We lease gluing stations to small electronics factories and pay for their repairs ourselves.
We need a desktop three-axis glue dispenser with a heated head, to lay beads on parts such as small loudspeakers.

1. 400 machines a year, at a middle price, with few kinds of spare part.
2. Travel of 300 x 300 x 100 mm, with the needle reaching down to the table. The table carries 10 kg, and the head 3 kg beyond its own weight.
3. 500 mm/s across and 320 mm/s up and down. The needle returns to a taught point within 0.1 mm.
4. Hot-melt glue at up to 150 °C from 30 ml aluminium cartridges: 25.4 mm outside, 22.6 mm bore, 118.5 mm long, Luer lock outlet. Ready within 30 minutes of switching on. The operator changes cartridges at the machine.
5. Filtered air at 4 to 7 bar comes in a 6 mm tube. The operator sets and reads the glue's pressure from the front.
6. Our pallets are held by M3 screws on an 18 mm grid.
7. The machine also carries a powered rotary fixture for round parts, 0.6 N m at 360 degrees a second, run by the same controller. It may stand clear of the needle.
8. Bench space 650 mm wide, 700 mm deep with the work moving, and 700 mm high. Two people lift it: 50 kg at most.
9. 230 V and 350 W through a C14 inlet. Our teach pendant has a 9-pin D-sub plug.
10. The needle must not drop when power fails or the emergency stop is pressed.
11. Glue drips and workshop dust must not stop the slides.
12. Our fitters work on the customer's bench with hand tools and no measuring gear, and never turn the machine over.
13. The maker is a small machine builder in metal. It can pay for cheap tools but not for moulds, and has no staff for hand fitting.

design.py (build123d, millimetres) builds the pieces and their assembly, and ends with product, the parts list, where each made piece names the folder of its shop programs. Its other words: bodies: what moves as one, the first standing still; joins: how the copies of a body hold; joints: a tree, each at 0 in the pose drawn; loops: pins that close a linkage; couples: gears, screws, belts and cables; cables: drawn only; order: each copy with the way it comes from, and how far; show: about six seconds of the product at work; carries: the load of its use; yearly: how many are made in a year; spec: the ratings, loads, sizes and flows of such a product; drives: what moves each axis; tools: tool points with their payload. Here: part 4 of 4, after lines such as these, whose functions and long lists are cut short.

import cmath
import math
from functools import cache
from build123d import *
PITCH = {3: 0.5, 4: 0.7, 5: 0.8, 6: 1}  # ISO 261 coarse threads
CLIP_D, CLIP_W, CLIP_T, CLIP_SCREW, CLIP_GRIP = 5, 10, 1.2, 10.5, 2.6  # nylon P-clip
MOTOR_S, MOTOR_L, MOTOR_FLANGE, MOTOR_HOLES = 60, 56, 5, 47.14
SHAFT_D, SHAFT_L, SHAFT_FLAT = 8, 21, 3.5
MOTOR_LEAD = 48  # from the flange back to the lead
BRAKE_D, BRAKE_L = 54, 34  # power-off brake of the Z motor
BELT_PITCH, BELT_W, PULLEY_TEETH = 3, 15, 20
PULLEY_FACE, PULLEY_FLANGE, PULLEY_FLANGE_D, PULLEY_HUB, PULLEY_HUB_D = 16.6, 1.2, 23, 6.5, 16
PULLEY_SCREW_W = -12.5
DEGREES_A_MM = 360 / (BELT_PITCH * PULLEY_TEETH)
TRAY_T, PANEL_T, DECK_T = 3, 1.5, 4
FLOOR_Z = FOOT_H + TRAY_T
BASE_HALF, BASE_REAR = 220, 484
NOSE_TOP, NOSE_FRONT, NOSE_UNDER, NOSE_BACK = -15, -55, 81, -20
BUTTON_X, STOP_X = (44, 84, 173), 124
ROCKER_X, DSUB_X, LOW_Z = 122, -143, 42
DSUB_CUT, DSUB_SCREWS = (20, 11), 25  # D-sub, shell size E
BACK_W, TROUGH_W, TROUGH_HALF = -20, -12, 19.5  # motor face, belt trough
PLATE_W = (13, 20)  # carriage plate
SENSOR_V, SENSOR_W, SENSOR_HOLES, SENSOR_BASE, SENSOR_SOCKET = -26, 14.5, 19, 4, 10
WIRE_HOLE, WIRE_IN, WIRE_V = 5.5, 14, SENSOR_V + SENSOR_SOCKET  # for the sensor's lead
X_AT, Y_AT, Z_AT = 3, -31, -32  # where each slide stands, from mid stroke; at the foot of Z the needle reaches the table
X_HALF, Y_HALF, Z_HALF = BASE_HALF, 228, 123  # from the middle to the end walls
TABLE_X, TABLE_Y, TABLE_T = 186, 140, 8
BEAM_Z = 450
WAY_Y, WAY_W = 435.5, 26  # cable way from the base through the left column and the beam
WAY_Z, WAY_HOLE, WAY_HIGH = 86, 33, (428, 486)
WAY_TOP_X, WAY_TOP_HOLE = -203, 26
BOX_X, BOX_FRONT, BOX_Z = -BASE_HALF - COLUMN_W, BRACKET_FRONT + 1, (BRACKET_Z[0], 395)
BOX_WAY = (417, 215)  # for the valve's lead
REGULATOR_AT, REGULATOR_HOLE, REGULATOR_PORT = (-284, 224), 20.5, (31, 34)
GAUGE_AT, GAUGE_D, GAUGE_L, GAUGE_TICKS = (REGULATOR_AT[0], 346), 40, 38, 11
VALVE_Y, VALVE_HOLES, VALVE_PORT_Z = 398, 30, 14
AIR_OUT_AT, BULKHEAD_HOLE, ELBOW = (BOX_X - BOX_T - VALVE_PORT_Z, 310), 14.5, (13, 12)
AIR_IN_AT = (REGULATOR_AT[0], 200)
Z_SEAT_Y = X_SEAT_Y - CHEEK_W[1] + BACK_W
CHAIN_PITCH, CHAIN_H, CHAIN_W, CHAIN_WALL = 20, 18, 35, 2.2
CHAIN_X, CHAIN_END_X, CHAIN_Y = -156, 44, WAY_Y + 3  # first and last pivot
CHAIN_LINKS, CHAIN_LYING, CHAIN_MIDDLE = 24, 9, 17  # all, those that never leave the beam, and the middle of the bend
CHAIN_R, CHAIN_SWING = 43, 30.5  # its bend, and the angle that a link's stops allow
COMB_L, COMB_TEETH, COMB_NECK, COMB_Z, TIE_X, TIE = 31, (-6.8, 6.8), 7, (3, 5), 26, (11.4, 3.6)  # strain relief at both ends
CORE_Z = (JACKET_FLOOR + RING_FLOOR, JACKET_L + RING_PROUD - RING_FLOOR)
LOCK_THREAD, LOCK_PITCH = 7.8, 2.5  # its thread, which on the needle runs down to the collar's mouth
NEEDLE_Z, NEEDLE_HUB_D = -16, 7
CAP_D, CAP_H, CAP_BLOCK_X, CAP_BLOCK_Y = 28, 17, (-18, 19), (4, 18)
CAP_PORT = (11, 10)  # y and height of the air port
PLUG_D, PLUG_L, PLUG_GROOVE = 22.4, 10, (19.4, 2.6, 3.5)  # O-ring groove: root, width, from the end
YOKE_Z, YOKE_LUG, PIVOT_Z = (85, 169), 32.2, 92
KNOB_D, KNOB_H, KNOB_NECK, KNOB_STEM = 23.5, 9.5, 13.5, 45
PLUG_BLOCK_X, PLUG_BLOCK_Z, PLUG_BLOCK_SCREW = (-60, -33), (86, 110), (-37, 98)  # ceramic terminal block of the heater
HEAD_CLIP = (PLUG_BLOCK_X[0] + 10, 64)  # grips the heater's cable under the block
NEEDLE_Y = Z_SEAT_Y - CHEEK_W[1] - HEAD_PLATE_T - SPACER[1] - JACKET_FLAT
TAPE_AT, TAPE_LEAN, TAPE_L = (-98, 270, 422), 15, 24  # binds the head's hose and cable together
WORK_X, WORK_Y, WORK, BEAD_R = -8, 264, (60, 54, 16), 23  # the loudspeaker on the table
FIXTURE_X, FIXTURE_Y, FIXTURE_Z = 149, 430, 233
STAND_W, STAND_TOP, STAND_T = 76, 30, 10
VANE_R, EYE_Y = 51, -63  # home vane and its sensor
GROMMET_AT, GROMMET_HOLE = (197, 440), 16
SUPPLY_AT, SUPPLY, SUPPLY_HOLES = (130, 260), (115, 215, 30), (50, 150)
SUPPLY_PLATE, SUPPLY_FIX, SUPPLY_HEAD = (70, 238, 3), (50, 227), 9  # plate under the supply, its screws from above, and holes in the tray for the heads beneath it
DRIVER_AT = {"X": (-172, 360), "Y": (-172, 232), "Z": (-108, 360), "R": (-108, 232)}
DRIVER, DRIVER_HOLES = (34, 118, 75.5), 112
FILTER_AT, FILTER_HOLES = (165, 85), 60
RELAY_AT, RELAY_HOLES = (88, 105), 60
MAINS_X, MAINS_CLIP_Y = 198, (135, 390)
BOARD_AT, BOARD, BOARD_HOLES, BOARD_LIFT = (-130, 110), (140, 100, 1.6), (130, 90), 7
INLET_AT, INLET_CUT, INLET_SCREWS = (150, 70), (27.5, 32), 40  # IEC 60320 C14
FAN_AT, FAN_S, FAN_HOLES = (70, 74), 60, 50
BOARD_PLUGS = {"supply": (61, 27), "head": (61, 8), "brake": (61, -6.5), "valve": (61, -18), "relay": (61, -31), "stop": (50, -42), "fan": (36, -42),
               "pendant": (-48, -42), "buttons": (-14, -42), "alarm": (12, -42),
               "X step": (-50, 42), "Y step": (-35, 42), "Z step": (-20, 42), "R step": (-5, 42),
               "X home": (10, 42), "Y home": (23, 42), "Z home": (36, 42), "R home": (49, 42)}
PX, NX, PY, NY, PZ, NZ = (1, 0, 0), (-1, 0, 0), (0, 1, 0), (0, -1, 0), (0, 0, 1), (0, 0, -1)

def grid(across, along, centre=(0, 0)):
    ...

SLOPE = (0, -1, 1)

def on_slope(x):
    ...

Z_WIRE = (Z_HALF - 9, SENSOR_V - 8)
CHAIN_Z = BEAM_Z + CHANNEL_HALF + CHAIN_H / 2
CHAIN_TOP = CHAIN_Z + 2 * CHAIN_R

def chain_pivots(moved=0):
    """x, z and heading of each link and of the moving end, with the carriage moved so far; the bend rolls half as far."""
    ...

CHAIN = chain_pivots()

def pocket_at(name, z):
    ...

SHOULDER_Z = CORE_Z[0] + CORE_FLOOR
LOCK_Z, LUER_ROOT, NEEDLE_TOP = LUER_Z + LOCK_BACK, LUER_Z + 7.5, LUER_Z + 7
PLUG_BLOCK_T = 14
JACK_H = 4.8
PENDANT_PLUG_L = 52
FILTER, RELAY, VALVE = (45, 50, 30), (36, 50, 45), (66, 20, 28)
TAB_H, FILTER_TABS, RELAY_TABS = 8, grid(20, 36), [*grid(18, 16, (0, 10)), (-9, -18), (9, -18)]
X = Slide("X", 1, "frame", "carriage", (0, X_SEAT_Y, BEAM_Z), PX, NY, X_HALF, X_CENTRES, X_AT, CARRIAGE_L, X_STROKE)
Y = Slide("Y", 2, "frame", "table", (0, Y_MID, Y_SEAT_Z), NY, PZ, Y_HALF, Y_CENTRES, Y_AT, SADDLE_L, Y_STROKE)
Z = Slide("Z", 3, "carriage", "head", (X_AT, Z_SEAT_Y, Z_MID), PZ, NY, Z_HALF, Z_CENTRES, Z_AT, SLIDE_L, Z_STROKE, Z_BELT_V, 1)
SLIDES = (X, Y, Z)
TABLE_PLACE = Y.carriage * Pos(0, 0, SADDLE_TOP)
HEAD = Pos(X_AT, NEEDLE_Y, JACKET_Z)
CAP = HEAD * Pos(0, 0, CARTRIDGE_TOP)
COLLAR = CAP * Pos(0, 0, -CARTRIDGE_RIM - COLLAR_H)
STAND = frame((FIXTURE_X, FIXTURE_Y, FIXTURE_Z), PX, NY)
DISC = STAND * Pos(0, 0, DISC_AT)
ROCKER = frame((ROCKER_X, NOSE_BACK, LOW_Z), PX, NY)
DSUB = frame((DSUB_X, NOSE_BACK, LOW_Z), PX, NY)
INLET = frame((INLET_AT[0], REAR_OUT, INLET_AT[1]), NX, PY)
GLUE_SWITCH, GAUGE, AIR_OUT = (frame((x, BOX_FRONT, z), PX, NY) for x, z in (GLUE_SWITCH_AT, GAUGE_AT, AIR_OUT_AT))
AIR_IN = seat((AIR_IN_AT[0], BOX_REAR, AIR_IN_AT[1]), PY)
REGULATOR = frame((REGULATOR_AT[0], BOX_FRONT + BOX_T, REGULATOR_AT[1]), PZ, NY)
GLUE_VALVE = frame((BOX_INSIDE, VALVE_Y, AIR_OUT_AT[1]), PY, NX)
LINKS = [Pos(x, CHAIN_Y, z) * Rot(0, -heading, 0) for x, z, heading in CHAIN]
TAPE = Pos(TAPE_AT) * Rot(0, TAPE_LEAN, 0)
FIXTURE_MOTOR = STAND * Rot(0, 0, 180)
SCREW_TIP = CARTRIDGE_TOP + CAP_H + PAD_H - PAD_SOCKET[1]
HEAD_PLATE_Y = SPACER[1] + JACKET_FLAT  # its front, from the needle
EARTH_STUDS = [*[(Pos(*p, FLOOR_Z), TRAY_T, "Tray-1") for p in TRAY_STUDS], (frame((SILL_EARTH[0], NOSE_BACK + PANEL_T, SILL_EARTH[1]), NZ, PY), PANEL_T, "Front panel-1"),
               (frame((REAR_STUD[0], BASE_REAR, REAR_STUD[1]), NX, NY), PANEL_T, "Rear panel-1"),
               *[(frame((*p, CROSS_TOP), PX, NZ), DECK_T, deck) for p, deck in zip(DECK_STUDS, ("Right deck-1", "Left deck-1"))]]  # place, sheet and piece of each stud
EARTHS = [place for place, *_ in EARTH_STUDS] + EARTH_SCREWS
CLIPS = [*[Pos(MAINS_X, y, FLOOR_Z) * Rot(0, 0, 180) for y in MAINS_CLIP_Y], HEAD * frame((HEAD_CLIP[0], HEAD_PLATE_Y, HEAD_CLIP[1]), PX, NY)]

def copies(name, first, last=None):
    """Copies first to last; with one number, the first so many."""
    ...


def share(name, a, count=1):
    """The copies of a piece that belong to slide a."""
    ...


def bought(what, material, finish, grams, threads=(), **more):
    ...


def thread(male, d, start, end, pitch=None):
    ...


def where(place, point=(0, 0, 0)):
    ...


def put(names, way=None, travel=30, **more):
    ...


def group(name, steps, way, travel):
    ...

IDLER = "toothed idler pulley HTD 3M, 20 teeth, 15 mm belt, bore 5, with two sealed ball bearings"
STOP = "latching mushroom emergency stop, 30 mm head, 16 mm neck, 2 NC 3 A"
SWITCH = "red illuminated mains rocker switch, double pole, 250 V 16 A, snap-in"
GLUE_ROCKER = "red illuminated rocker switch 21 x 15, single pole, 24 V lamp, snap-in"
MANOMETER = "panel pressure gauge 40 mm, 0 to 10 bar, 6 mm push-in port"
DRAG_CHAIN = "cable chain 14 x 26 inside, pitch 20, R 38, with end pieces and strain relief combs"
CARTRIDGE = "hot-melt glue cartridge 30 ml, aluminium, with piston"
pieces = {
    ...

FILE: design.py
    "Pulley": bought("timing pulley HTD 3M, 20 teeth, 15 mm belt, bore 8", "aluminium 6061", "aluminium", 13,
                     [thread(False, 3, Vector(way) * SHAFT_D / 2 + (0, 0, PULLEY_SCREW_W), Vector(way) * PULLEY_HUB_D / 2 + (0, 0, PULLEY_SCREW_W)) for way in (PX, PY)]),
    **{f"{a.name} belt": bought(f"timing belt HTD 3M, 3 mm pitch, 15 wide, polyurethane with steel cords, open, {2 * a.centres + BELT_PITCH * PULLEY_TEETH:.0f} long", "polyurethane rubber", "black rubber",
                                round(a.centres / 14), flexible=True) for a in SLIDES},
    "Idler": bought(IDLER, "aluminium 6061", "aluminium", 11), "Idler hub": bought(IDLER, "bearing steel", "ground steel", 4),
    "Idler pin": bought("parallel pin ISO 2338, 5 h8 x 24", "steel", "ground steel", 3.7),
    "Home sensor": bought("slotted optical home switch, L form, 5 mm slot, 5 to 24 V NPN, with socket", "pbt", "black plastic", 4),
    "Fixture home sensor": bought("slotted optical home switch, T form, 5 mm slot, 5 to 24 V NPN", "pbt", "black plastic", 6),
    "Buffer": bought("polyurethane stop buffer 12 x 20, 95 Shore A, on a steel disc with stud M4 x 6", "polyurethane rubber", "black rubber", 4, [thread(True, 4, (0, 0, 0), (0, 0, -6))]),
    **{name: bought(DRAG_CHAIN, "pa6", "black plastic", 4.4) for name in ("Chain fixed end", "Chain link", "Chain moving end")},
    "Cable tie": bought("nylon cable tie 3.6 x 100", "pa66", "black plastic", 0.3, flexible=True),
    "Tape": bought("self-amalgamating tape, green, wound on the head's hose and cable", "rubber", "#1f8a4c rubber", 0.8, flexible=True),
    "Grommet": bought("push-in rubber cable grommet, 16 mm hole, 11 mm bore, 4 mm panel", "rubber", "black rubber", 1.5),
    "Loom grommet": bought("push-in rubber cable grommet, 33 mm hole, 28 mm bore, 6 mm panel", "rubber", "black rubber", 4),
    "Beam grommet": bought("push-in rubber cable grommet, 26 mm hole, 22 mm bore, 3.5 mm panel", "rubber", "black rubber", 2.5),
    "Lead grommet": bought("slit rubber sleeve grommet, 5.5 mm hole, 3 mm bore, 8 mm wall", "rubber", "black rubber", 0.25),
    "Cable clip": bought("nylon P-clip 5 mm, 10 wide, M4, black", "pa6", "black plastic", 0.6, flexible=True),
    "Toothed lock washer": bought("toothed lock washer DIN 6797 A 4.3", "spring steel", "zinc steel", 0.14),
    "Foot": bought("rubber foot 38 x 20, screw hole M6, 36 kg", "rubber", "black rubber", 23),
    "Push button": bought("flat stainless push button switch, 19 mm neck, 1 NO 3 A", "stainless steel 304", "stainless steel", 25, [thread(True, 19, (0, 0, 0), (0, 0, -16), 1)]),
    "Push button nut": bought("panel nut M19 x 1", "brass", "nickel", 4, [thread(False, 19, (0, 0, 0), (0, 0, 3), 1)]),
    "Emergency stop": bought(STOP, "pa6", "black plastic", 10, [thread(True, 16, (0, 0, 0), (0, 0, -9.5), 1)]),
    "Emergency stop head": bought(STOP, "pa6", "#c8161c plastic", 6),
    "Emergency stop nut": bought("panel nut M16 x 1", "pa6", "grey plastic", 1.5, [thread(False, 16, (0, 0, 0), (0, 0, 4), 1)]),
    "Mains switch": bought(SWITCH, "pa66", "black plastic", 11), "Mains switch rocker": bought(SWITCH, "pc", "#e81818 plastic", 4),
    "Glue switch": bought(GLUE_ROCKER, "pa66", "black plastic", 4), "Glue switch rocker": bought(GLUE_ROCKER, "pc", "#e81818 plastic", 1.2),
    "Pendant socket": bought("D-sub 9 panel socket", "steel", "zinc steel", 7, [thread(False, 3, (s * DSUB_SCREWS / 2, 0, -PANEL_T), (s * DSUB_SCREWS / 2, 0, -PANEL_T - 3)) for s in (-1, 1)]),
    "Jack post": bought("D-sub jack post M3", "brass", "nickel", 1, [thread(True, 3, (0, 0, 0), (0, 0, -5)), thread(False, 3, (0, 0, JACK_H), (0, 0, 0.8))]),
    "Pendant plug": bought("D-sub 9 plug of the teach pendant's lead", "pvc", "#1c2f8a plastic", 22, [thread(True, 3, (s * DSUB_SCREWS / 2, 0, JACK_H), (s * DSUB_SCREWS / 2, 0, 1.6)) for s in (-1, 1)]),
    "Power supply": bought("switch-mode power supply in a case, 230 V in, 24 V 14.6 A 350 W out, screw terminals", "aluminium", "aluminium", 760, [thread(False, 4, (*p, 0), (*p, 4)) for p in grid(*SUPPLY_HOLES)]),
    "Stepper driver": bought("two-phase stepper driver 20 to 50 V, 4.2 A peak, with alarm output, 118 x 75.5 x 34", "aluminium", "black paint", 280),
    "Mains filter": bought("mains filter 250 V 6 A, potted in a plastic case", "pbt", "grey plastic", 100),
    "Stop relay": bought("power relay, 24 V coil, 2 NO contacts 30 A, flange mount", "pc", "dark grey plastic", 70),
    "Glue valve": bought("pneumatic solenoid valve 3/2, 24 V DC 3 W, closed at rest, 6 mm push-in ports", "aluminium", "aluminium", 140),
    "Earth tag": bought("earth ring terminal for M4, crimped, for two wires", "copper", "tin", 1),
    "Mains inlet": bought("IEC appliance inlet C14, 10 A, with fuse, screwed, 4.8 mm tabs", "pa6", "black plastic", 18),
    "Fan": bought("case fan 60 mm, 25 deep, 24 V 2.4 W, 38 m3/h", "pbt", "black plastic", 64),
    "Air regulator": bought("miniature air regulator 0.5 to 7 bar, relieving, panel mount, 6 mm push-in ports and gauge port", "aluminium", "dark grey paint", 130, [thread(True, 20, (0, 0, 0), (0, 0, 9), 1)]),
    "Regulator nut": bought("panel nut M20 x 1", "brass", "nickel", 8, [thread(False, 20, (0, 0, 0), (0, 0, 5), 1)]),
    "Pressure gauge": bought(MANOMETER, "abs", "black plastic", 38, [thread(True, GAUGE_D, (0, 0, 0), (0, 0, -10), 1.5)]),
    "Gauge dial": bought(MANOMETER, "aluminium", "white paint", 2.7), "Gauge window": bought(MANOMETER, "pc", "clear", 1.2),
    "Gauge nut": bought("panel nut M40 x 1.5", "pa6", "black plastic", 2.6, [thread(False, GAUGE_D, (0, 0, 0), (0, 0, 4), 1.5)]),
    "Outlet elbow": bought("push-in bulkhead elbow, 6 mm tube, 10 bar", "brass", "#2a5caa plastic", 30, [thread(True, 14, (0, 0, 0), (0, 0, -16), 1)]),
    "Air bulkhead": bought("push-in bulkhead union, 6 mm tube, 10 bar", "brass", "nickel", 22, [thread(True, 14, (0, 0, 0), (0, 0, -16), 1)]),
    "Bulkhead nut": bought("panel nut M14 x 1", "brass", "nickel", 3, [thread(False, 14, (0, 0, 0), (0, 0, 4), 1)]),
    "Heater": bought("cartridge heater 6 x 30, 24 V 50 W", "stainless steel 304", "stainless steel", 5),
    "Temperature probe": bought("NTC thermistor probe 100 k, 5 x 20", "stainless steel 304", "stainless steel", 2),
    "Thermal fuse": bought("thermal fuse 184 C, 10 A, sleeved with its lower lead folded back, 6 x 18", "copper", "tin", 2),
    "Heater terminal block": bought("porcelain terminal block, 4 poles, 10 A", "ceramic", "white ceramic", 18),
    "Cartridge": bought(CARTRIDGE, "aluminium", "aluminium", 65, [thread(False, LOCK_THREAD, (0, 0, LOCK_Z), (0, 0, LUER_ROOT), LOCK_PITCH)]),
    "Cartridge piston": bought(CARTRIDGE, "pa66", "white plastic", 2),
    "Needle": bought("solid brass hot-melt dispensing needle, 0.6 bore, Luer-lock hub", "brass", "nickel", 5, [thread(True, LOCK_THREAD, (0, 0, LOCK_Z), (0, 0, NEEDLE_TOP), LOCK_PITCH)]),
    "Hose fitting": bought("rapid screw hose fitting M5, all metal, for 6 x 4 PTFE tube", "brass", "blackened steel", 6, [thread(True, 5, (0, 0, 0), (0, 0, -4))]),
    "Hand screw": bought("knob screw M4 x 45, fluted knob 24", "steel", "black plastic", 11, [thread(True, 4, (0, 0, 0), (0, 0, KNOB_STEM))]),
    "Loudspeaker": bought("loudspeaker 60 x 54, the work", "abs", "black plastic", 40, prop=True),
}

SHAFTS = {X: "Motor shaft-1", Y: "Motor shaft-2", Z: "Z motor shaft-1"}
CASES = {X: ["Stepper motor-1"], Y: ["Stepper motor-2"], Z: ["Z stepper motor-1", "Z brake-1"]}
RAILS = {X: copies("Rail", 2), Y: copies("Rail", 3, 4), Z: ["Z rail-1"]}
BLOCKS = {X: copies("Guide block", 4), Y: copies("Guide block", 5, 8), Z: copies("Z guide block", 2)}
RAIL_SCREWS = {X: copies("Rail screw", 34), Y: copies("Rail screw", 35, 68), Z: copies("Rail screw", 69, 74)}
BLOCK_SCREWS = {X: copies("Block screw", 16), Y: copies("Block screw", 17, 32), Z: copies("Block screw", 33, 40)}
PLATES = {X: "X carriage-1", Y: "Saddle-1", Z: "Z slide-1"}


def riding(a):
    """What moves with the carriage of a slide."""
    return [PLATES[a], *BLOCKS[a], *BLOCK_SCREWS[a], *[n for name in ("Belt clamp", "Clamp dowel", "Clamp plate", "Home flag") for n in share(name, a)],
            *[n for name in ("Clamp plate screw", "Clamp screw", "Flag screw") for n in share(name, a, 2)]]


ROLLING = range(CHAIN_LYING + 1, CHAIN_LINKS + 1)  # numbers of the chain's links that move
bodies = {
    "frame": ["Left side member-1"],
    "table": riding(Y) + ["Table-1", "Loudspeaker-1", *copies("Table screw", 4), *copies("Table dowel", 2), *copies("Fence screw", 4)],
    "carriage": riding(X) + ["Z housing-1", "Z cap-1", "Z foot-1", "Z cover-1", "Chain arm-1", "Z belt-1", "Idler fork-3", "Idler pin-3", "Idler hub-3", "Tension screw-2", "Home sensor-3", "Lead grommet-3", *CASES[Z], *RAILS[Z], *RAIL_SCREWS[Z],
                             *copies("Carriage dowel", 2), *copies("Z housing screw", 4), *copies("Z end screw", 4), *copies("Z cover screw", 4), *copies("Chain arm screw", 2), *share("Motor screw", Z, 4),
                             *[n for name in ("Fork screw", "Sensor screw", "Buffer") for n in share(name, Z, 2)], "Chain moving end-1", *copies("Chain screw", 3, 4), *copies("Cable tie", 3, 4), "Tape-1"],
    "head": riding(Z) + [f"{name}-1" for name in ("Head plate", "Jacket spacer", "Jacket", "Heater core", "Heater", "Temperature probe", "Thermal fuse", "Heater terminal block", "Terminal block screw", "Cartridge",
                                                  "Cartridge piston", "Needle", "Collar", "Collar screw", "Air cap", "Cap O-ring", "Hose fitting", "Airway plug", "Pressure pad", "Ring set screw", "Head clip screw")]
    + [*copies("Head plate screw with thread lock", 4), *[n for name in ("Head dowel", "Jacket screw", "Jacket dowel", "Insulating ring", "Core set screw", "Heat grip", "Grip screw") for n in copies(name, 2)], "Cable clip-3"],
    "yoke": ["Yoke-1", *copies("Yoke pin", 2)],
    "hand screw": ["Hand screw-1"],
    **{f"{a.name} rotor": [SHAFTS[a], *share("Pulley", a), *share("Pulley set screw", a, 2)] for a in SLIDES},
    **{f"{a.name} idler": share("Idler", a) for a in SLIDES},
    **{f"link {k}": [f"Chain link-{k}"] for k in ROLLING},
    "face plate": ["Motor shaft-3", "Face plate-1", "Fixture hub-1", "Hub set screw-1", "Home vane-1", *copies("Vane screw", 2)],
}

PRESSED = {  # the pins, studs and nuts that each piece has pressed into it
    "Left side member-1": copies("Cross member dowel", 2) + copies("Column dowel", 2), "Right side member-1": copies("Cross member dowel", 3, 4) + copies("Column dowel", 3, 4),
    "Cross member-1": ["Bed dowel-1"], "Cross member-2": ["Bed dowel-2"], "Beam-1": copies("Beam dowel", 4), "X carriage-1": copies("Carriage dowel", 2), "Saddle-1": copies("Table dowel", 2),
    "Z slide-1": copies("Head dowel", 2), "Head plate-1": copies("Jacket dowel", 2), "Yoke-1": copies("Yoke pin", 2), "Air cap-1": ["Pressure pad-1"], "Face plate-1": ["Fixture hub-1"],
    "Front panel-1": copies("Clinch nut", 4), "Left deck-1": copies("Deck nut", 2), "Tray-1": copies("Standoff", 4), "Control box-1": copies("Box nut", 6) + copies("Valve stud", 2),
    **{f"Idler fork-{a.number}": share("Idler pin", a) for a in SLIDES}, **{f"Belt clamp-{a.number}": share("Clamp dowel", a) for a in SLIDES}}
joins = [
    *[[name, host, "press"] for host, names in PRESSED.items() for name in names],
    *[[f"Earth stud-{k}", sheet, "press"] for k, (*_, sheet) in enumerate(EARTH_STUDS, 1)],
    ["Mains switch-1", "Front panel-1", "snap"], ["Glue switch-1", "Control box-1", "snap"],
    ["Grommet-1", "Right deck-1", "snap"], ["Grommet-2", "Left column-1", "snap"], ["Loom grommet-1", "Left side member-1", "snap"], ["Beam grommet-1", "Beam-1", "snap"],
    *[[*share("Lead grommet", a), bed, "snap"] for a, bed in zip(SLIDES, ("Beam-1", "Y bed-1", "Z housing-1"))],
    *[[name, f"Chain {end} end-1", "tie"] for end, first in (("fixed", 1), ("moving", 3)) for name in copies("Cable tie", first, first + 1)],
    ["Collar-1", "Cartridge-1", "clamp"],
    ["Loudspeaker-1", "Table-1", "rests"],
    ["Cartridge-1", "Heater core-1", "rests"], ["Air cap-1", "Cartridge-1", "rests"],  # in use the hand screw presses both down onto the core's floor
    ["Needle-1", "Cartridge-1", "press"],  # a Luer cone drawn tight by its lock thread
]


def link_bend(k, moved=0):
    """Angle in the hinge that carries link k: up to the middle of the bend it hangs on the link before it, beyond on the link after it."""
    headings = [heading for *_, heading in chain_pivots(moved)]
    pivot = k - (k <= CHAIN_MIDDLE)
    return headings[pivot] - headings[pivot - 1]


def link_joint(k):
    low = k <= CHAIN_MIDDLE
    on = {CHAIN_LYING: "frame", CHAIN_LINKS + 1: "carriage"}.get(before := k - 1 if low else k + 1, f"link {before}")
    return {"name": f"link {k}", "type": "hinge", "on": on, "moves": f"link {k}", "at": where(LINKS[k - low]), "axis": list(NY if low else PY),
            "range": [round(end - link_bend(k), 2) for end in (0, CHAIN_SWING)], "limp": True}


YOKE_SWING, SCREW_BACK, SCREW_OUT = (-20, 145), 14 * 360, 39 * 360
joints = [
    *[{"name": a.name, "type": "slide", "on": a.on, "moves": a.moves, "at": where(a.carriage, (0, 0, PLATE_W[0])), "axis": list(a.u), "range": [-a.stroke / 2 - a.at, a.stroke / 2 - a.at]} for a in SLIDES],
    *[{"name": f"{a.name} motor", "type": "hinge", "on": a.on, "moves": f"{a.name} rotor", "at": where(a.pulley), "axis": list(a.w)} for a in SLIDES],
    *[{"name": f"{a.name} idler", "type": "hinge", "on": a.on, "moves": f"{a.name} idler", "at": where(a.idler), "axis": list(a.w)} for a in SLIDES],
    {"name": "fixture", "type": "hinge", "on": "frame", "moves": "face plate", "at": where(DISC), "axis": list(NY)},
    # To change the cartridge, the hand screw is backed out of the pad and the yoke swung forward.
    {"name": "yoke", "type": "hinge", "on": "head", "moves": "yoke", "at": where(HEAD, (0, 0, PIVOT_Z)), "axis": list(PX), "range": list(YOKE_SWING), "after": {"hand screw": SCREW_BACK},
     "holds_by": ["Hand screw-1", "Pressure pad-1"]},
    {"name": "hand screw", "type": "screw", "on": "yoke", "moves": "hand screw", "at": where(HEAD, (0, 0, SCREW_TIP)), "axis": list(PZ), "pitch": PITCH[4], "range": [0, SCREW_OUT], "comes_out": True},
    *[link_joint(k) for k in (*ROLLING[:CHAIN_MIDDLE - CHAIN_LYING], *ROLLING[CHAIN_MIDDLE - CHAIN_LYING:][::-1])],
]
loops = [{"between": [f"link {CHAIN_MIDDLE}", f"link {CHAIN_MIDDLE + 1}"], "at": where(LINKS[CHAIN_MIDDLE]), "axis": list(PY)}]

couples = [
    *[{"follows": f"{a.name} motor", "drive": a.name, "ratio": -DEGREES_A_MM, "between": share("Pulley", a) + share("Belt clamp", a), "belt": f"{a.name} belt-1"} for a in SLIDES],
    *[{"follows": f"{a.name} idler", "drive": f"{a.name} motor", "between": share("Idler", a) + share("Pulley", a), "belt": f"{a.name} belt-1"} for a in SLIDES],
]


def drive_steps(a):
    """Guides, motor, belt and carriage of one slide, on its bed."""
    pulley_screws = [put(name, (a.pulley * Pos(way)).position - a.pulley.position, 8) for name, way in zip(share("Pulley set screw", a, 2), (PY, PX))]
    # The belt is closed in its clamp on the bench and takes its idler there; with the fork still loose it slips over the pulley's flange.
    belt = [put(share("Belt clamp", a)), put(share("Clamp dowel", a), a.w), put(f"{a.name} belt-1", in_place="threaded"), put(share("Clamp plate", a), a.v), put(share("Clamp plate screw", a, 2), a.v),
            put(share("Idler", a) + share("Idler hub", a), a.w), put(share("Idler fork", a), -a.u), put(share("Idler pin", a), a.w)]
    return [
        put(share("Lead grommet", a), a.w, 45), put(RAILS[a], a.w, 40), put(RAIL_SCREWS[a], a.w), *[put(name, a.u * a.home, 2 * a.half) for name in BLOCKS[a][::a.home]],
        *group(f"{a.name} motor unit", [put([*CASES[a], SHAFTS[a]]), put(share("Pulley", a), a.w), *pulley_screws], -a.w, 100), put(share("Motor screw", a, 4), -a.w, 100),
        *group(f"{a.name} belt unit", belt, a.w, 50), put(share("Fork screw", a, 2), a.w, 40),
        *group(f"{a.name} carriage unit", [put(PLATES[a]), put(PRESSED[PLATES[a]], a.w), put(share("Home flag", a), a.u * a.home), put(share("Flag screw", a, 2), a.u * a.home)], a.w, 50),
        put(BLOCK_SCREWS[a] + share("Clamp screw", a, 2), a.w),
    ]


def end_wall(a, wall, end):
    """An end wall with its buffer, and at the home end its sensor."""
    steps = [put(wall), put(share("Buffer", a, 2)[end > 0], a.u * -end)]
    return steps + [put(share("Home sensor", a), a.u * -end), put(share("Sensor screw", a, 2), a.u * -end)] * (end == a.home)


def earth_steps(k):
    """Earth point number k: a stud with washer, tag and nut, or washer, tag and screw."""
    out = (EARTHS[k - 1] * Pos(PZ)).position - EARTHS[k - 1].position
    tagged = [put(f"{name}-{k}", out, 12) for name in ("Toothed lock washer", "Earth tag")]
    if k > len(EARTH_STUDS):
        return [*tagged, put(f"Earth screw-{k - len(EARTH_STUDS)}", out, 12)]
    return [put(f"Earth stud-{k}", -out), *tagged, put(f"Earth nut-{k}", out, 12)]


def deck_steps(name, steps):
    """Half of the deck slides in from the front, under the table and the bridge, and drops into its seat."""
    return [{"group": name, "steps": steps}, put("@" + name, path=[[0, 0, 10.5], [0, -BASE_REAR + NOSE_FRONT, 0]])]


# Set screws on shafts go in with thread lock, the airway plug and the hose fitting with thread sealant.
# The tension screws draw the X and Y belts to 60 N a run, and the Z belt, with its slide resting on the lower buffer, to 45 N, all at 20 C;
# the fork's two screws then lock the setting. A tighter belt overloads the motor's front bearing.
# The base is wired from above, with the machine on its feet, before the two halves of the deck go on.
UP_SLOPE, DOWN_SLOPE = list(Vector(SLOPE).normalized()), list(-Vector(SLOPE).normalized())
order = [
    put("Left side member-1"), put(PRESSED["Left side member-1"], NX), put("Loom grommet-1", PX), *earth_steps(9),
    put(copies("Cross member", 2), PX), put(copies("Frame screw", 4), NX), put(copies("Bed dowel", 2), PZ),
    *group("right side unit", [put("Right side member-1"), put(PRESSED["Right side member-1"], PX), *earth_steps(10)], PX, 30), put(copies("Frame screw", 5, 8), PX),
    *group("front panel unit", [
        put("Front panel-1"), put(copies("Clinch nut", 4), NY, 3), *earth_steps(5),
        put(copies("Push button", 3), UP_SLOPE, 45), put(copies("Push button nut", 3), DOWN_SLOPE, 40),
        put(["Emergency stop-1", "Emergency stop head-1"], UP_SLOPE, 45), put("Emergency stop nut-1", DOWN_SLOPE, 40),
        put(["Mains switch-1", "Mains switch rocker-1"], NY), put("Pendant socket-1", PY), put(copies("Jack post", 2), NY)], NY, 70), put(copies("Lip screw", 4), PY, 40),
    *group("tray unit", [
        put("Tray-1"), put(copies("Standoff", 4), NZ), *[step for k in range(1, 5) for step in earth_steps(k)],
        put(copies("Foot", 4), NZ), put(copies("Foot screw", 4), NZ), put(copies("Foot nut", 4), PZ), *group("supply unit", [put("Supply plate-1"), put("Power supply-1", PZ), put(copies("Supply screw", 4), NZ)], PZ, 50), put(copies("Supply plate screw", 4), PZ),
        put([*copies("Stepper driver", 4), "Mains filter-1", "Stop relay-1"], PZ), put(copies("Unit screw", 12), PZ, 80),
        put("Controller board-1", PZ), put(copies("Board screw", 4), PZ), put(copies("Cable clip", 2), PZ), put(copies("Mains clip screw", 2), PZ)], NZ, 100), put(copies("Tray screw", 6), NZ), put(copies("Sill screw", 3), NY),
    *group("Y unit", [put("Y bed-1"), *drive_steps(Y)], PZ, 120), put(copies("Bed screw", 4), PZ), put("Y tension screw-1", PY, 40),
    *group("rear end", end_wall(Y, "Y end block-1", -1), PY, 50), put(copies("End block screw", 2), PY),
    *group("front end", end_wall(Y, "Y end block-2", 1), NY, 50), put(copies("End block screw", 3, 4), NY),
    put("Y cover-1", PZ, 40), put(copies("Y cover screw", 2), PY), put(copies("Y cover screw", 3, 4), NY),
    put("Table-1", PZ), put(copies("Table screw", 4) + copies("Fence screw", 4), PZ),
    *group("left column unit", end_wall(X, "Left column-1", -1) + [put("Controller bracket-1", NY), put(copies("Bracket screw", 4), PX)], NX, 30), put(copies("Column screw", 4), NX, 40),
    *group("X unit", [put("Beam-1"), put(copies("Beam dowel", 2), NX), put(copies("Beam dowel", 3, 4), PX), put("Beam grommet-1", PZ), *earth_steps(11), *drive_steps(X),
                      put("Motor hatch-1", PY), put(copies("Hatch screw", 4), PY)], PX, 40), put(copies("Column screw", 5, 8) + ["Tension screw-1"], NX, 50),
    *group("right column unit", end_wall(X, "Right column-1", 1), PX, 40), put(copies("Column screw", 9, 16), PX, 40),
    put(copies("Column cap", 2), PZ), put(copies("Column cap screw", 4), PZ), put("X cover-1", NY), put(copies("X cover screw", 4), NY),
    put("Z housing-1", NY), put(copies("Z housing screw", 4), NY, 50), *drive_steps(Z),
    *group("Z foot unit", end_wall(Z, "Z foot-1", -1), NZ, 25), put(copies("Z end screw", 3, 4) + ["Tension screw-2"], NZ),
    *group("Z cap unit", end_wall(Z, "Z cap-1", 1) + [put("Chain arm-1", NZ), put(copies("Chain arm screw", 2), PZ)], PZ, 40), put(copies("Z end screw", 2), PZ),
    put("Z cover-1", NY), put(copies("Z cover screw", 4), NY),
    put("Chain fixed end-1", PZ), *[put(name, in_place="opened") for name in (*copies("Chain link", CHAIN_LINKS), "Chain moving end-1")], put(copies("Chain screw", 4), PZ),
    *[put(name, in_place="tied") for name in copies("Cable tie", 4)],
    *group("head unit", [
        put("Jacket-1"), put("Insulating ring-1", PZ, 110), put("Heater core-1", PZ, 110), put("Core set screw-1", PX), put("Core set screw-2", NX),
        put(["Heater-1", "Temperature probe-1", "Thermal fuse-1"], PZ, 40), put("Insulating ring-2", PZ), put("Ring set screw-1", PY),
        *group("cartridge unit", [put(["Cartridge-1", "Cartridge piston-1"]), put("Needle-1", NZ), put("Collar-1", NZ, 140), put("Collar screw-1", NY), put("Heat grip-2", NY), put("Grip screw-2", NY)], PZ, 130),
        *group("cap unit", [put("Air cap-1"), put("Cap O-ring-1", NZ), put("Pressure pad-1", PZ), put("Hose fitting-1", NX), put("Airway plug-1", PY), put("Heat grip-1", NY), put("Grip screw-1", NY)], PZ, 30),
        put("Yoke-1", PZ), put("Yoke pin-1", NX), put("Yoke pin-2", PX), put("Hand screw-1", PZ, 40),
        *group("head plate unit", [put("Head plate-1"), put(copies("Jacket dowel", 2), NY), put("Jacket spacer-1", NY)], PY, 30), put(copies("Jacket screw", 2), PY),
        put("Heater terminal block-1", NX), put("Terminal block screw-1", NY, 20), put("Cable clip-3", NX), put("Head clip screw-1", NY, 15)], NY, 60),
    put(copies("Head plate screw with thread lock", 4), NY, 15), put("Tape-1", in_place="wound"),
    *group("control box unit", [
        put("Control box-1"), put(copies("Box nut", 2), NX, 10), put(copies("Box nut", 3, 6), PX, 10), put(copies("Valve stud", 2), PX), put(["Glue switch-1", "Glue switch rocker-1"], NY),
        put("Outlet elbow-1", NY), put("Bulkhead nut-2", PY, 20), put("Air bulkhead-1", PY), put("Bulkhead nut-1", NY, 20), put("Air regulator-1", PY), put("Regulator nut-1", NY),
        put(["Pressure gauge-1", "Gauge dial-1", "Gauge window-1"], NY, 45), put("Gauge nut-1", PY, 45), put("Glue valve-1", NX, 80), put(copies("Valve nut", 2), NX, 80)], NX, 90),
    put(copies("Box screw", 2), PX, 15), put(copies("Box screw", 3, 4) + ["Grommet-2"], NX, 80), put("Control box cover-1", NX, 80), put(copies("Box cover screw", 4), NX),
    *group("rear panel unit", [
        put("Rear panel-1"), *earth_steps(6), put("Mains inlet-1", PY, 40), put(copies("Inlet screw", 2), PY), put(copies("Inlet nut", 2), NY),
        put("Fan-1", NY), put(copies("Fan screw", 4), PY, 40), put(copies("Fan nut", 4), NY)], PY, 60), put(copies("Rear panel screw", 4), PY),
    *deck_steps("left deck unit", [put("Left deck-1"), put(copies("Deck nut", 2), NZ), *earth_steps(8)]), *deck_steps("right deck unit", [put("Right deck-1"), put("Grommet-1", PZ), *earth_steps(7)]),
    put(copies("Deck screw", 4), PZ), put("Slotted plate-1", PZ), put(copies("Slotted plate screw", 2), PZ),
    put("Fixture foot-1", PZ), put(copies("Fixture foot screw", 2), PZ),
    {"group": "fixture unit", "steps": [
        put("Fixture stand-1"), put(["Stepper motor-3", "Motor shaft-3"], PY), put(copies("Motor screw", 13, 16), PY, 70),
        *group("face plate unit", [put("Face plate-1"), put("Fixture hub-1", PY), put("Home vane-1", PY), put(copies("Vane screw", 2), PY)], NY, 30), put("Hub set screw-1", PZ, 45),
        put("Fixture home sensor-1", NZ), put(copies("Sensor screw", 7, 8), NY)]},
    put("@fixture unit", path=[[0, -200, 0], [0, 0, 450]]), put(copies("Fixture stand screw", 2), NY),
    put("Pendant plug-1", NY), put("Loudspeaker-1", NY, 100),
]


# ---------------------------------------------------------------- cables and air lines
def lead(d, finish, *stages):
    """A cable along the corners that each stage (body, points) gives; the corners are rounded to 3.3 diameters or more."""
    corners = [(body, Vector(p)) for body, points in stages for p in points]
    through = [(corners[0][0], corners[0][1], (corners[1][1] - corners[0][1]).normalized())]
    for (_, before), (body, here), (_, after) in zip(corners, corners[1:], corners[2:]):
        come, go = (here - before).normalized(), (after - here).normalized()
        reach = max(3.3 * d * math.tan(math.radians(come.get_angle(go) / 2)), min(3 * d, (here - before).length / 2, (after - here).length / 2) * 0.9)
        through += [(body, here - come * reach, come), (body, here + go * reach, go)]
    through.append((corners[-1][0], corners[-1][1], (corners[-1][1] - corners[-2][1]).normalized()))
    through = [b for a, b in zip([None] + through, through) if a is None or (b[1] - a[1]).dot(b[2]) > 0.5]
    return {"d": d, "finish": finish, "through": [[body, [round(c, 2) for c in p], [round(c, 3) for c in way]] for body, p, way in through]}


def in_base(d, finish, *points):
    return lead(d, finish, ("frame", points))


def up(point, z):
    """From a terminal straight up to the height z."""
    x, y, _ = point
    return [point, (x, y, z)]


def down(point, z):
    return up(point, z)[::-1]


def plug(name):
    return (BOARD_AT[0] + BOARD_PLUGS[name][0], BOARD_AT[1] + BOARD_PLUGS[name][1], FLOOR_Z + BOARD_LIFT + BOARD[2] + 2)


def supply(k):
    """Terminals 0 to 2 are plus, 3 to 5 minus, then earth, neutral and live."""
    return (SUPPLY_AT[0] + (k - 4) * 9.5, SUPPLY_AT[1] - SUPPLY[1] / 2 + 9.5, FLOOR_Z + SUPPLY_PLATE[2] + 17)


def tab(at, size, xy):
    return (at[0] + xy[0], at[1] + xy[1], FLOOR_Z + size[2] + TAB_H)


def driver_pin(name, y):
    return (DRIVER_AT[name][0] - 6, DRIVER_AT[name][1] + y, FLOOR_Z + DRIVER[2])


def relay_tab(x, y):
    return tab(RELAY_AT, RELAY, (x, y))


def bridge(d, finish, start, end, z, *between):
    """Up from one terminal, across at the height z, and down to another."""
    return in_base(d, finish, *up(start, z), *[(*p, z) for p in between], *down(end, z))


def motor_socket(place, out):
    """A point so far in front of a motor's socket, and the socket."""
    return [where(place, (-MOTOR_S / 2 - reach, 0, -MOTOR_LEAD)) for reach in (out, -3)]


def up_the_column(lane, top, thin=False):
    """From the base into the left column and up to the height top; thin leads lie above and inside the thick ones."""
    x, y, z = BOX_X + (17 if thin else 8), WAY_Y + lane, WAY_Z + 7 * thin
    return [(-190, y, z), (x, y, z), (x, y, top)]


def through_chain(d, finish, name, before, *after):
    """A lead that comes along the points before, lies in its lane of the chain, and goes on from the moving end by the stages after."""
    y, (body, points) = CHAIN_Y + LANE[name], after[0]
    first = in_base(d, finish, *before, (CHAIN[CHAIN_LYING][0], y, CHAIN_Z))
    links = [[f"link {k}", where(LINKS[k - 1], (CHAIN_PITCH / 2, LANE[name], 0)), where(Rot(0, -CHAIN[k - 1][2], 0), PX)] for k in ROLLING]
    last = lead(d, finish, (body, [(CHAIN_END_X, y, CHAIN_TOP), *points]), *after[1:])
    return {**first, "through": first["through"] + links + last["through"]}


def to_chain(name):
    """From the base up the column, and through the beam's grommet to the chain's fixed end."""
    return [*up_the_column(WAY_LANE[name], WAY_HIGH[0] + 3), (WAY_TOP_X + 6.5, CHAIN_Y + LANE[name], CHAIN_Z)]


def past_comb(name, x):
    return (x, CHAIN_Y + LANE[name], CHAIN_TOP)


def in_tape(x):
    return [where(TAPE, (x, 0, s * 1.3 * TAPE_L)) for s in (1, -1)]


def sensor_lead(a):
    """To a home sensor through the floor of its slide."""
    return [where(a.frame, (WIRE_IN - a.half, WIRE_V, BACK_W - 22)), where(a.frame, (WIRE_IN - a.half, WIRE_V, TROUGH_W + 5)),
            where(a.frame, (2 - a.half, WIRE_V, 4)), where(a.frame, (2 - a.half, WIRE_V, SENSOR_W - 6))]


def tag(k, out):
    """A point so far in front of earth tag number k, and the tag's end."""
    return [where(EARTHS[k - 1], (0, 17 + reach, 2.7)) for reach in (out, 0)]


def pocket_lead(name, s):
    """One of the two leads of the heater, probe or fuse, up out of the core to the gap under the collar."""
    return up(Vector(where(HEAD, pocket_at(name, CORE_Z[1]))) + (0.9 * s, 0, 0), UNDER_COLLAR)


def behind(x, reach):
    """A point on the axis of a control in the sloping panel."""
    return list(Vector(on_slope(x)) - Vector(SLOPE).normalized() * reach)


BLACK, RED, BROWN, BLUE, EARTH, GREY_LEAD = "black rubber", "#c0281e plastic", "#6b4226 plastic", "#2a5caa plastic", "#7fb02a plastic", "grey plastic"
TUBE = "#2a5caa plastic"  # polyurethane 6 x 4, in the control box
HOSE = "#b9b48c PTFE plastic"  # PTFE 6 x 4, which bears 10 bar at 150 C: the air cap reaches 120 C
HOT_LEAD = "red silicone"  # for 200 C
LANE = {"sensor": -11.2, "motor": -7.2, "brake": -2.9, "head": 3.7, "hose": 9.4}  # side by side in the chain, from the front
WAY_LANE = {"sensor": -8.2, "motor": -4.2, "brake": 0.1, "head": 4.3, "X motor": 9.5}  # and in the column
CLIP_Z, UNDER_COLLAR = CLIP_T + CLIP_D / 2, COLLAR.position.Z - 1.7
LOOM = 122  # height of the loom over the drivers
BLOCK_TOP = where(HEAD, (PLUG_BLOCK_X[0] + 10, HEAD_PLATE_Y - PLUG_BLOCK_T / 2, PLUG_BLOCK_Z[1]))
AIR_PORT = where(CAP, (CAP_BLOCK_X[0] - 5, *CAP_PORT))

REGULATOR_IN, REGULATOR_OUT = (where(REGULATOR, (s * REGULATOR_PORT[0], 0, -REGULATOR_PORT[1])) for s in (-1, 1))
VALVE_OUT, VALVE_IN = (where(GLUE_VALVE, (s * (VALVE[0] / 2 + 14), 0, VALVE_PORT_Z)) for s in (-1, 1))

# Rails and what hangs on them:
#   230 V, 2 A: inlet with its 4 A slow fuse - rocker switch (both poles) - filter - power supply; sleeved wires, with locking insulated receptacles.
#   Earth: inlet - first stud in the tray - front panel; from the tray's other studs to the power supply, the rear panel, both halves of the deck
#     (with slack to lay them aside) and both side members; from the left one on to the beam. Each tag lies on bare metal, on a toothed washer.
#   24 V, 14.6 A from the power supply.
#     Through both contacts of the stop relay, in series (30 A): four stepper drivers (4.2 A peak, set to 2.8 A and 3200 steps a turn)
#     for the X, Y, Z and fixture motors, each by a 4 x 0.5 mm2 cable. The board charges the drivers through 47 ohm before the relay closes.
#     Through the board's 5 A fuse: heater (2.1 A, with thermal fuse and probe, one 4-core cable), Z brake (0.25 A), glue valve (0.13 A, by the
#     lit switch of the control box), relay coil (0.07 A), each on its own MOSFET; fan (0.1 A).
#   5 V, 0.5 A from the board's converter: processor, step and direction lines, four home sensors (15 mA each), three push buttons, teach pendant.
#   The emergency stop's first contact lies in the feed of relay coil, brake and valve; its second blocks the step pulses. The brake's coil empties
#     into a 24 V suppressor and grips in 20 ms; a capacitor holds the relay for 100 ms, so that the motors stand with torque until then.
#   A comparator also sets the brake when the supply or the drivers' rail falls under 22 V, or the Z driver trips. It tells the processor of a welded relay.
#   Air, filtered, 4 to 7 bar: bulkhead at the back of the control box - regulator, with its gauge - glue valve - elbow - hose through the chain - air cap.
cables = [
    *[cable for finish, s in ((BROWN, 1), (BLUE, -1)) for cable in (
        in_base(2.5, finish, where(INLET, (-7 * s, 3, -32)), (INLET_AT[0] + 7 * s, 430, 73), *[(MAINS_X, y, FLOOR_Z + CLIP_Z + 1.25 * s) for y in (410, 52)], (ROCKER_X + 10, 28, LOW_Z + 5.5 * s), where(ROCKER, (10, 5.5 * s, -26))),
        in_base(2.5, finish, where(ROCKER, (0, 5.5 * s, -26)), (ROCKER_X, 45, LOW_Z + 5.5 * s), (ROCKER_X + 8, 55 - 4 * s, 74), *down(tab(FILTER_AT, FILTER, (10 * s, -18)), 74 + 3 * s)),
        in_base(2.5, finish, *up(tab(FILTER_AT, FILTER, (10 * s, 18)), 72), *down(supply(7 + (s > 0)), 72)))],
    in_base(2.5, EARTH, where(INLET, (0, 7, -32)), (INLET_AT[0], 432, 77), (145, 432, 42), (150, 466, 32), *tag(1, 22)),
    in_base(2.5, EARTH, *tag(5, 12)[::-1], (56, 60, 28), (56, 146, 60), (196, 146, 60), (196, 466, 42), *tag(1, 25)),
    in_base(2.5, EARTH, *tag(6, 22)[::-1], *tag(2, 26)),
    in_base(2.5, EARTH, *tag(7, 90)[::-1], (110, 320, 100), (120, 450, 70), *tag(2, 22)),
    in_base(2.5, EARTH, *up(supply(6), 55), (128, 136, 55), *tag(3, 18)),
    in_base(2.5, EARTH, *tag(10, 230)[::-1], (124, 125, 100), *tag(3, 25)),
    in_base(2.5, EARTH, *tag(8, 70)[::-1], (-72, 320, 145), (-60, 445, 90), *tag(4, 25)),
    in_base(2.5, EARTH, *tag(9, 34)[::-1], (-66, 446, 135), (-46, 450, 60), *tag(4, 22)),
    in_base(2.5, EARTH, *tag(9, 20)[::-1], *up_the_column(3, BEAM_Z + WIRE_V, True), (60, WAY_Y + 3, BEAM_Z + WIRE_V), *tag(11, 20)),
    bridge(3, RED, supply(0), relay_tab(9, 18), 90),
    bridge(2.5, RED, relay_tab(9, 2), relay_tab(-9, 2), 86),
    *[cable for first, second, minus in (("R", "Y", 3), ("Z", "X", 4)) for finish, start, pin, z in ((RED, relay_tab(-9, 18), 17, LOOM - 12), (BLACK, supply(minus), 22, LOOM - 7))
      for cable in (bridge(2.5, finish, start, driver_pin(first, pin), z), bridge(2.5, finish, driver_pin(first, pin), driver_pin(second, pin), z))],
    *[bridge(2.5, finish, supply(k), Vector(plug("supply")) + (0, y, 0), 62 + k) for finish, k, y in ((RED, 2, 2), (BLACK, 5, -2))],
    *[in_base(2, finish, *up(Vector(plug("relay")) + (0, y, 0), 50), (36, 92 + y, 50), (50, 92 + y, 92), *down(relay_tab(*at), 92))
      for finish, at, y in ((RED, (-9, -18), -2.5), (BLACK, (9, -18), 0), (GREY_LEAD, (-9, 18), 2.5))],  # its coil, and the drivers' rail
    *[bridge(4, GREY_LEAD, plug(name + " step"), driver_pin(name, -30), LOOM - 1, *way) for name, way in (("X", [(-198, 185), (-198, 300)]), ("Y", []), ("Z", [(-146, 300)]), ("R", []))],
    bridge(3, GREY_LEAD, plug("alarm"), driver_pin("Z", -20), LOOM + 6, (-136, 200), (-136, 325)),
    in_base(3, BLACK, *up(plug("valve"), LOOM + 20), (-88, 400, LOOM + 20), *up_the_column(-7, BOX_WAY[1] - 60, True), (BOX_X + 17, *BOX_WAY), (BOX_X - 16, *BOX_WAY),
            *[where(GLUE_SWITCH, (5, 0, -reach)) for reach in (55, 20)]),
    in_base(3, BLACK, *[where(GLUE_SWITCH, (0, 0, -reach)) for reach in (20, 67)], (-314, VALVE_Y, 200), *[where(GLUE_VALVE, (0, 0, VALVE[2] + reach)) for reach in (41, 30)]),
    in_base(3, BLACK, *up(plug("fan"), 56), (14, 66, 56), (14, 400, 56), (FAN_AT[0] - 26, 420, FAN_AT[1] - 18), (FAN_AT[0] - 26, BASE_REAR - 25, FAN_AT[1] - 18)),
    in_base(4, GREY_LEAD, *up(plug("pendant"), 66), (DSUB_X, 36, 66), (DSUB_X, 16, LOW_Z), where(DSUB, (0, 0, -PANEL_T - 10))),
    *[in_base(d, BLACK, *up(pins, 60 + 4 * k), (-40, 40, 60 + 4 * k), (x, 32, 60 + 4 * k), behind(x, 62), behind(x, reach))  # start, reset, glue and stop
      for k, (pins, d, x, reach) in enumerate(zip((*[Vector(plug("buttons")) + (x, 0, 0) for x in (4, 0, -4)], plug("stop")), (3, 3, 3, 4), (*BUTTON_X, STOP_X), (37, 37, 37, 30)))],
    in_base(5, BLACK, where(DSUB, (0, 0, PENDANT_PLUG_L)), (DSUB_X, -92, LOW_Z), (DSUB_X, -100, 2.5), (DSUB_X, -135, 2.5)),

    in_base(5, BLACK, *up(driver_pin("Y", 38), LOOM + 12), (-60, 236, LOOM + 10), (-10, 170, LOOM), *motor_socket(Y.case, 34)),
    in_base(2.5, BLACK, *up(plug("Y home"), 106), *sensor_lead(Y)),
    in_base(5, BLACK, *up(driver_pin("R", 38), LOOM), (GROMMET_AT[0], 410, LOOM), (GROMMET_AT[0], GROMMET_AT[1] + 2, LOOM), (GROMMET_AT[0], GROMMET_AT[1] + 2, 190), *motor_socket(FIXTURE_MOTOR, 22)),
    in_base(2.5, BLACK, *up(plug("R home"), LOOM + 8), (GROMMET_AT[0], 420, LOOM + 8), (GROMMET_AT[0], GROMMET_AT[1] - 3, LOOM + 8), (GROMMET_AT[0], GROMMET_AT[1] - 3, 174),
            (GROMMET_AT[0], FIXTURE_Y - STAND_T - 2, FIXTURE_Z + EYE_Y), where(STAND, (14, EYE_Y, STAND_T + 2))),
    in_base(5, BLACK, *up(driver_pin("X", 38), LOOM), (-150, 436, LOOM - 14), *up_the_column(WAY_LANE["X motor"], WAY_HIGH[0] + 12), (60, WAY_Y + WAY_LANE["X motor"], BEAM_Z), *motor_socket(X.case, 40)),
    in_base(2.5, BLACK, *up(plug("X home"), 106), (-140, 180, 106), (-140, 425, 104), *up_the_column(-2, BEAM_Z + WIRE_V, True), *sensor_lead(X)),

    through_chain(5, BLACK, "motor", [*up(driver_pin("Z", 38), LOOM), (-130, 431, 100), *to_chain("motor")], ("carriage", [past_comb("motor", 3), *motor_socket(Z.case, 17)])),
    through_chain(3, BLACK, "brake", [*up(plug("brake"), LOOM + 16), (-82, 425, LOOM + 16), (-120, 436, 92), *to_chain("brake")],
                  ("carriage", down(where(Z.motor, (BRAKE_D / 2, 0, Z_SEAT_Y - BACK_W - CHAIN_Y - LANE["brake"])), CHAIN_TOP))),
    through_chain(2.5, BLACK, "sensor", [*up(plug("Z home"), LOOM + 8), (-94, 420, LOOM + 8), (-150, 427, 88), *to_chain("sensor")],
                  ("carriage", [past_comb("sensor", 6), (10, 398, 584), (X_AT + 25, 386, 575), where(Z.frame, (*Z_WIRE, BACK_W - 12)), where(Z.frame, (*Z_WIRE, 0)),
                                where(Z.frame, (Z_HALF - 2, SENSOR_V - SENSOR_SOCKET, SENSOR_W - 6))])),
    through_chain(5, BLACK, "head", [*up(plug("head"), LOOM + 4), (-74, 436, LOOM + 4), (-120, 441, 88), *to_chain("head")],
                  ("carriage", [past_comb("head", -42), (-47.5, 374, 564), (-68, 302, 506), *in_tape(3)]),
                  ("head", [(-117, 278, 335), (-104, 290, 282), where(CLIPS[2], (0, -24, CLIP_Z)), where(CLIPS[2], (0, PLUG_BLOCK_Z[0] - HEAD_CLIP[1], CLIP_Z))])),
    *[lead(1.6, HOT_LEAD, ("head", [*pocket_lead(name, s), (X_AT - 24, NEEDLE_Y + 17 + 2 * k, UNDER_COLLAR), (X_AT - 34, NEEDLE_Y + 20 + 2 * k, 360), *down(Vector(BLOCK_TOP) + (4 * k - 6, 0, 0), 360)])) for k, (name, s) in enumerate((("heater", -1), ("probe", -1), ("probe", 1), ("fuse", -1)))],
    lead(1.6, HOT_LEAD, ("head", [*pocket_lead("heater", 1), *pocket_lead("fuse", 1)[::-1]])),  # heater and thermal fuse in series

    in_base(6, TUBE, where(AIR_IN, (0, 0, -16)), where(AIR_IN, (0, 0, -39)), (AIR_IN_AT[0], 410, BOX_Z[0] + 5), *down(REGULATOR_IN, BOX_Z[0] + 5)),
    in_base(6, TUBE, *up(REGULATOR_OUT, 276), (-305, 440, 276), (-305, 468, 300), (VALVE_IN[0], 468, VALVE_IN[2]), VALVE_IN),
    in_base(6, TUBE, *[where(REGULATOR, (0, 0, -reach)) for reach in (59, 90)], *[where(GAUGE, (0, 0, -reach)) for reach in (91, GAUGE_L)]),
    in_base(6, TUBE, VALVE_OUT, where(AIR_OUT, (0, 0, -16))),
    through_chain(6, HOSE, "hose", [*[where(AIR_OUT, (0, reach, ELBOW[0])) for reach in (ELBOW[1], 50)], (-250, 312, 400), (-237, 316, 440), (-223, 334, 478), (-226, 362, 510), (-226, CHAIN_Y + LANE["hose"], CHAIN_Z + 1),
                                    (CHAIN_X - COMB_L, CHAIN_Y + LANE["hose"], CHAIN_Z)],
                  ("carriage", [past_comb("hose", -49), (-54, 372, 566), (-74, 302, 508), *in_tape(-2.5)]),
                  ("head", [(-132, 270, 320), (-104, 270, 296), (-45, AIR_PORT[1], 368), AIR_PORT])),
]


def on_rim(angle):
    """X and Y that bring the needle over the loudspeaker's rim."""
    return {"X": round(WORK_X + BEAD_R * math.cos(math.radians(angle)) - X_AT, 2), "Y": round(WORK_Y + BEAD_R * math.sin(math.radians(angle)) - NEEDLE_Y, 2)}


def played(moves):
    pose, steps = dict.fromkeys(("X", "Y", "Z", "fixture"), 0), []
    for goal, seconds in moves:
        start, pose = pose, {**pose, **goal}
        count = max(1, math.ceil(4 * abs(pose["X"] - start["X"]) / CHAIN_PITCH))
        for step in range(1, count + 1):
            at = {name: round(start[name] + (pose[name] - start[name]) * step / count, 2) for name in pose}
            steps.append({"move": {**at, **{f"link {k}": round(link_bend(k, at["X"]) - link_bend(k), 3) for k in ROLLING}}, "seconds": round(seconds / count, 3), "steady": "X" in goal})
    return steps


product = {
    "name": "Desktop three-axis glue dispenser robot",
    "yearly": 400,
    "pieces": pieces,
    "bodies": bodies,
    "joins": joins,
    "joints": joints,
    "loops": loops,
    "couples": couples,
    # 1.2 N m holding on a 19.1 mm pulley gives 125 N; half of it is rated.
    "drives": [*[{"joint": a.name, "by": [CASES[a][0], SHAFTS[a]], "rated": 60, "peak": 120, "speed": speed, "brake": a is Z} for a, speed in zip(SLIDES, (500, 500, 320))],
               {"joint": "fixture", "by": ["Stepper motor-3", "Motor shaft-3"], "rated": 0.6, "peak": 1.2, "speed": 360}],
    "tools": [{"on": "Needle-1", "at": where(HEAD, (0, 0, NEEDLE_Z)), "payload_kg": 3}, {"on": "Table-1", "at": where(TABLE_PLACE, (0, 0, TABLE_T)), "payload_kg": 10}],
    "cables": cables,
    "order": order,
    "show": played([({"Z": 80}, 0.5), ({"X": -130, "Y": 170, "fixture": 180}, 1.1), ({"X": 70, "Y": -60, "fixture": 360}, 1.1), (on_rim(0), 0.5), ({"Z": 0}, 0.5),
                    *[(on_rim(a), 0.1) for a in range(20, 361, 20)], ({"Z": 30, "X": 0, "Y": 0}, 0.4), ({"Z": 0}, 0.3)]),
    "carries": [{"on": ["Table-1"], "newtons": 100}],
    "spec": {"grams": 43000, "size": [575, 580, 610], "volts": 230, "watts": 350, "hot": {"Heater-1": 150},
             "flows": [{"of": "air", "bar": 7, "in": where(CAP, (CAP_BLOCK_X[0] - 3, *CAP_PORT)), "out": where(CAP, (0, 0, -PLUG_L - 3)), "bore": 2},
                       {"of": "hot-melt glue", "bar": 7, "in": where(HEAD, (0, 0, SHOULDER_Z + 10)), "out": where(HEAD, (0, 0, NEEDLE_Z + 1)), "bore": 0.5}]},
}
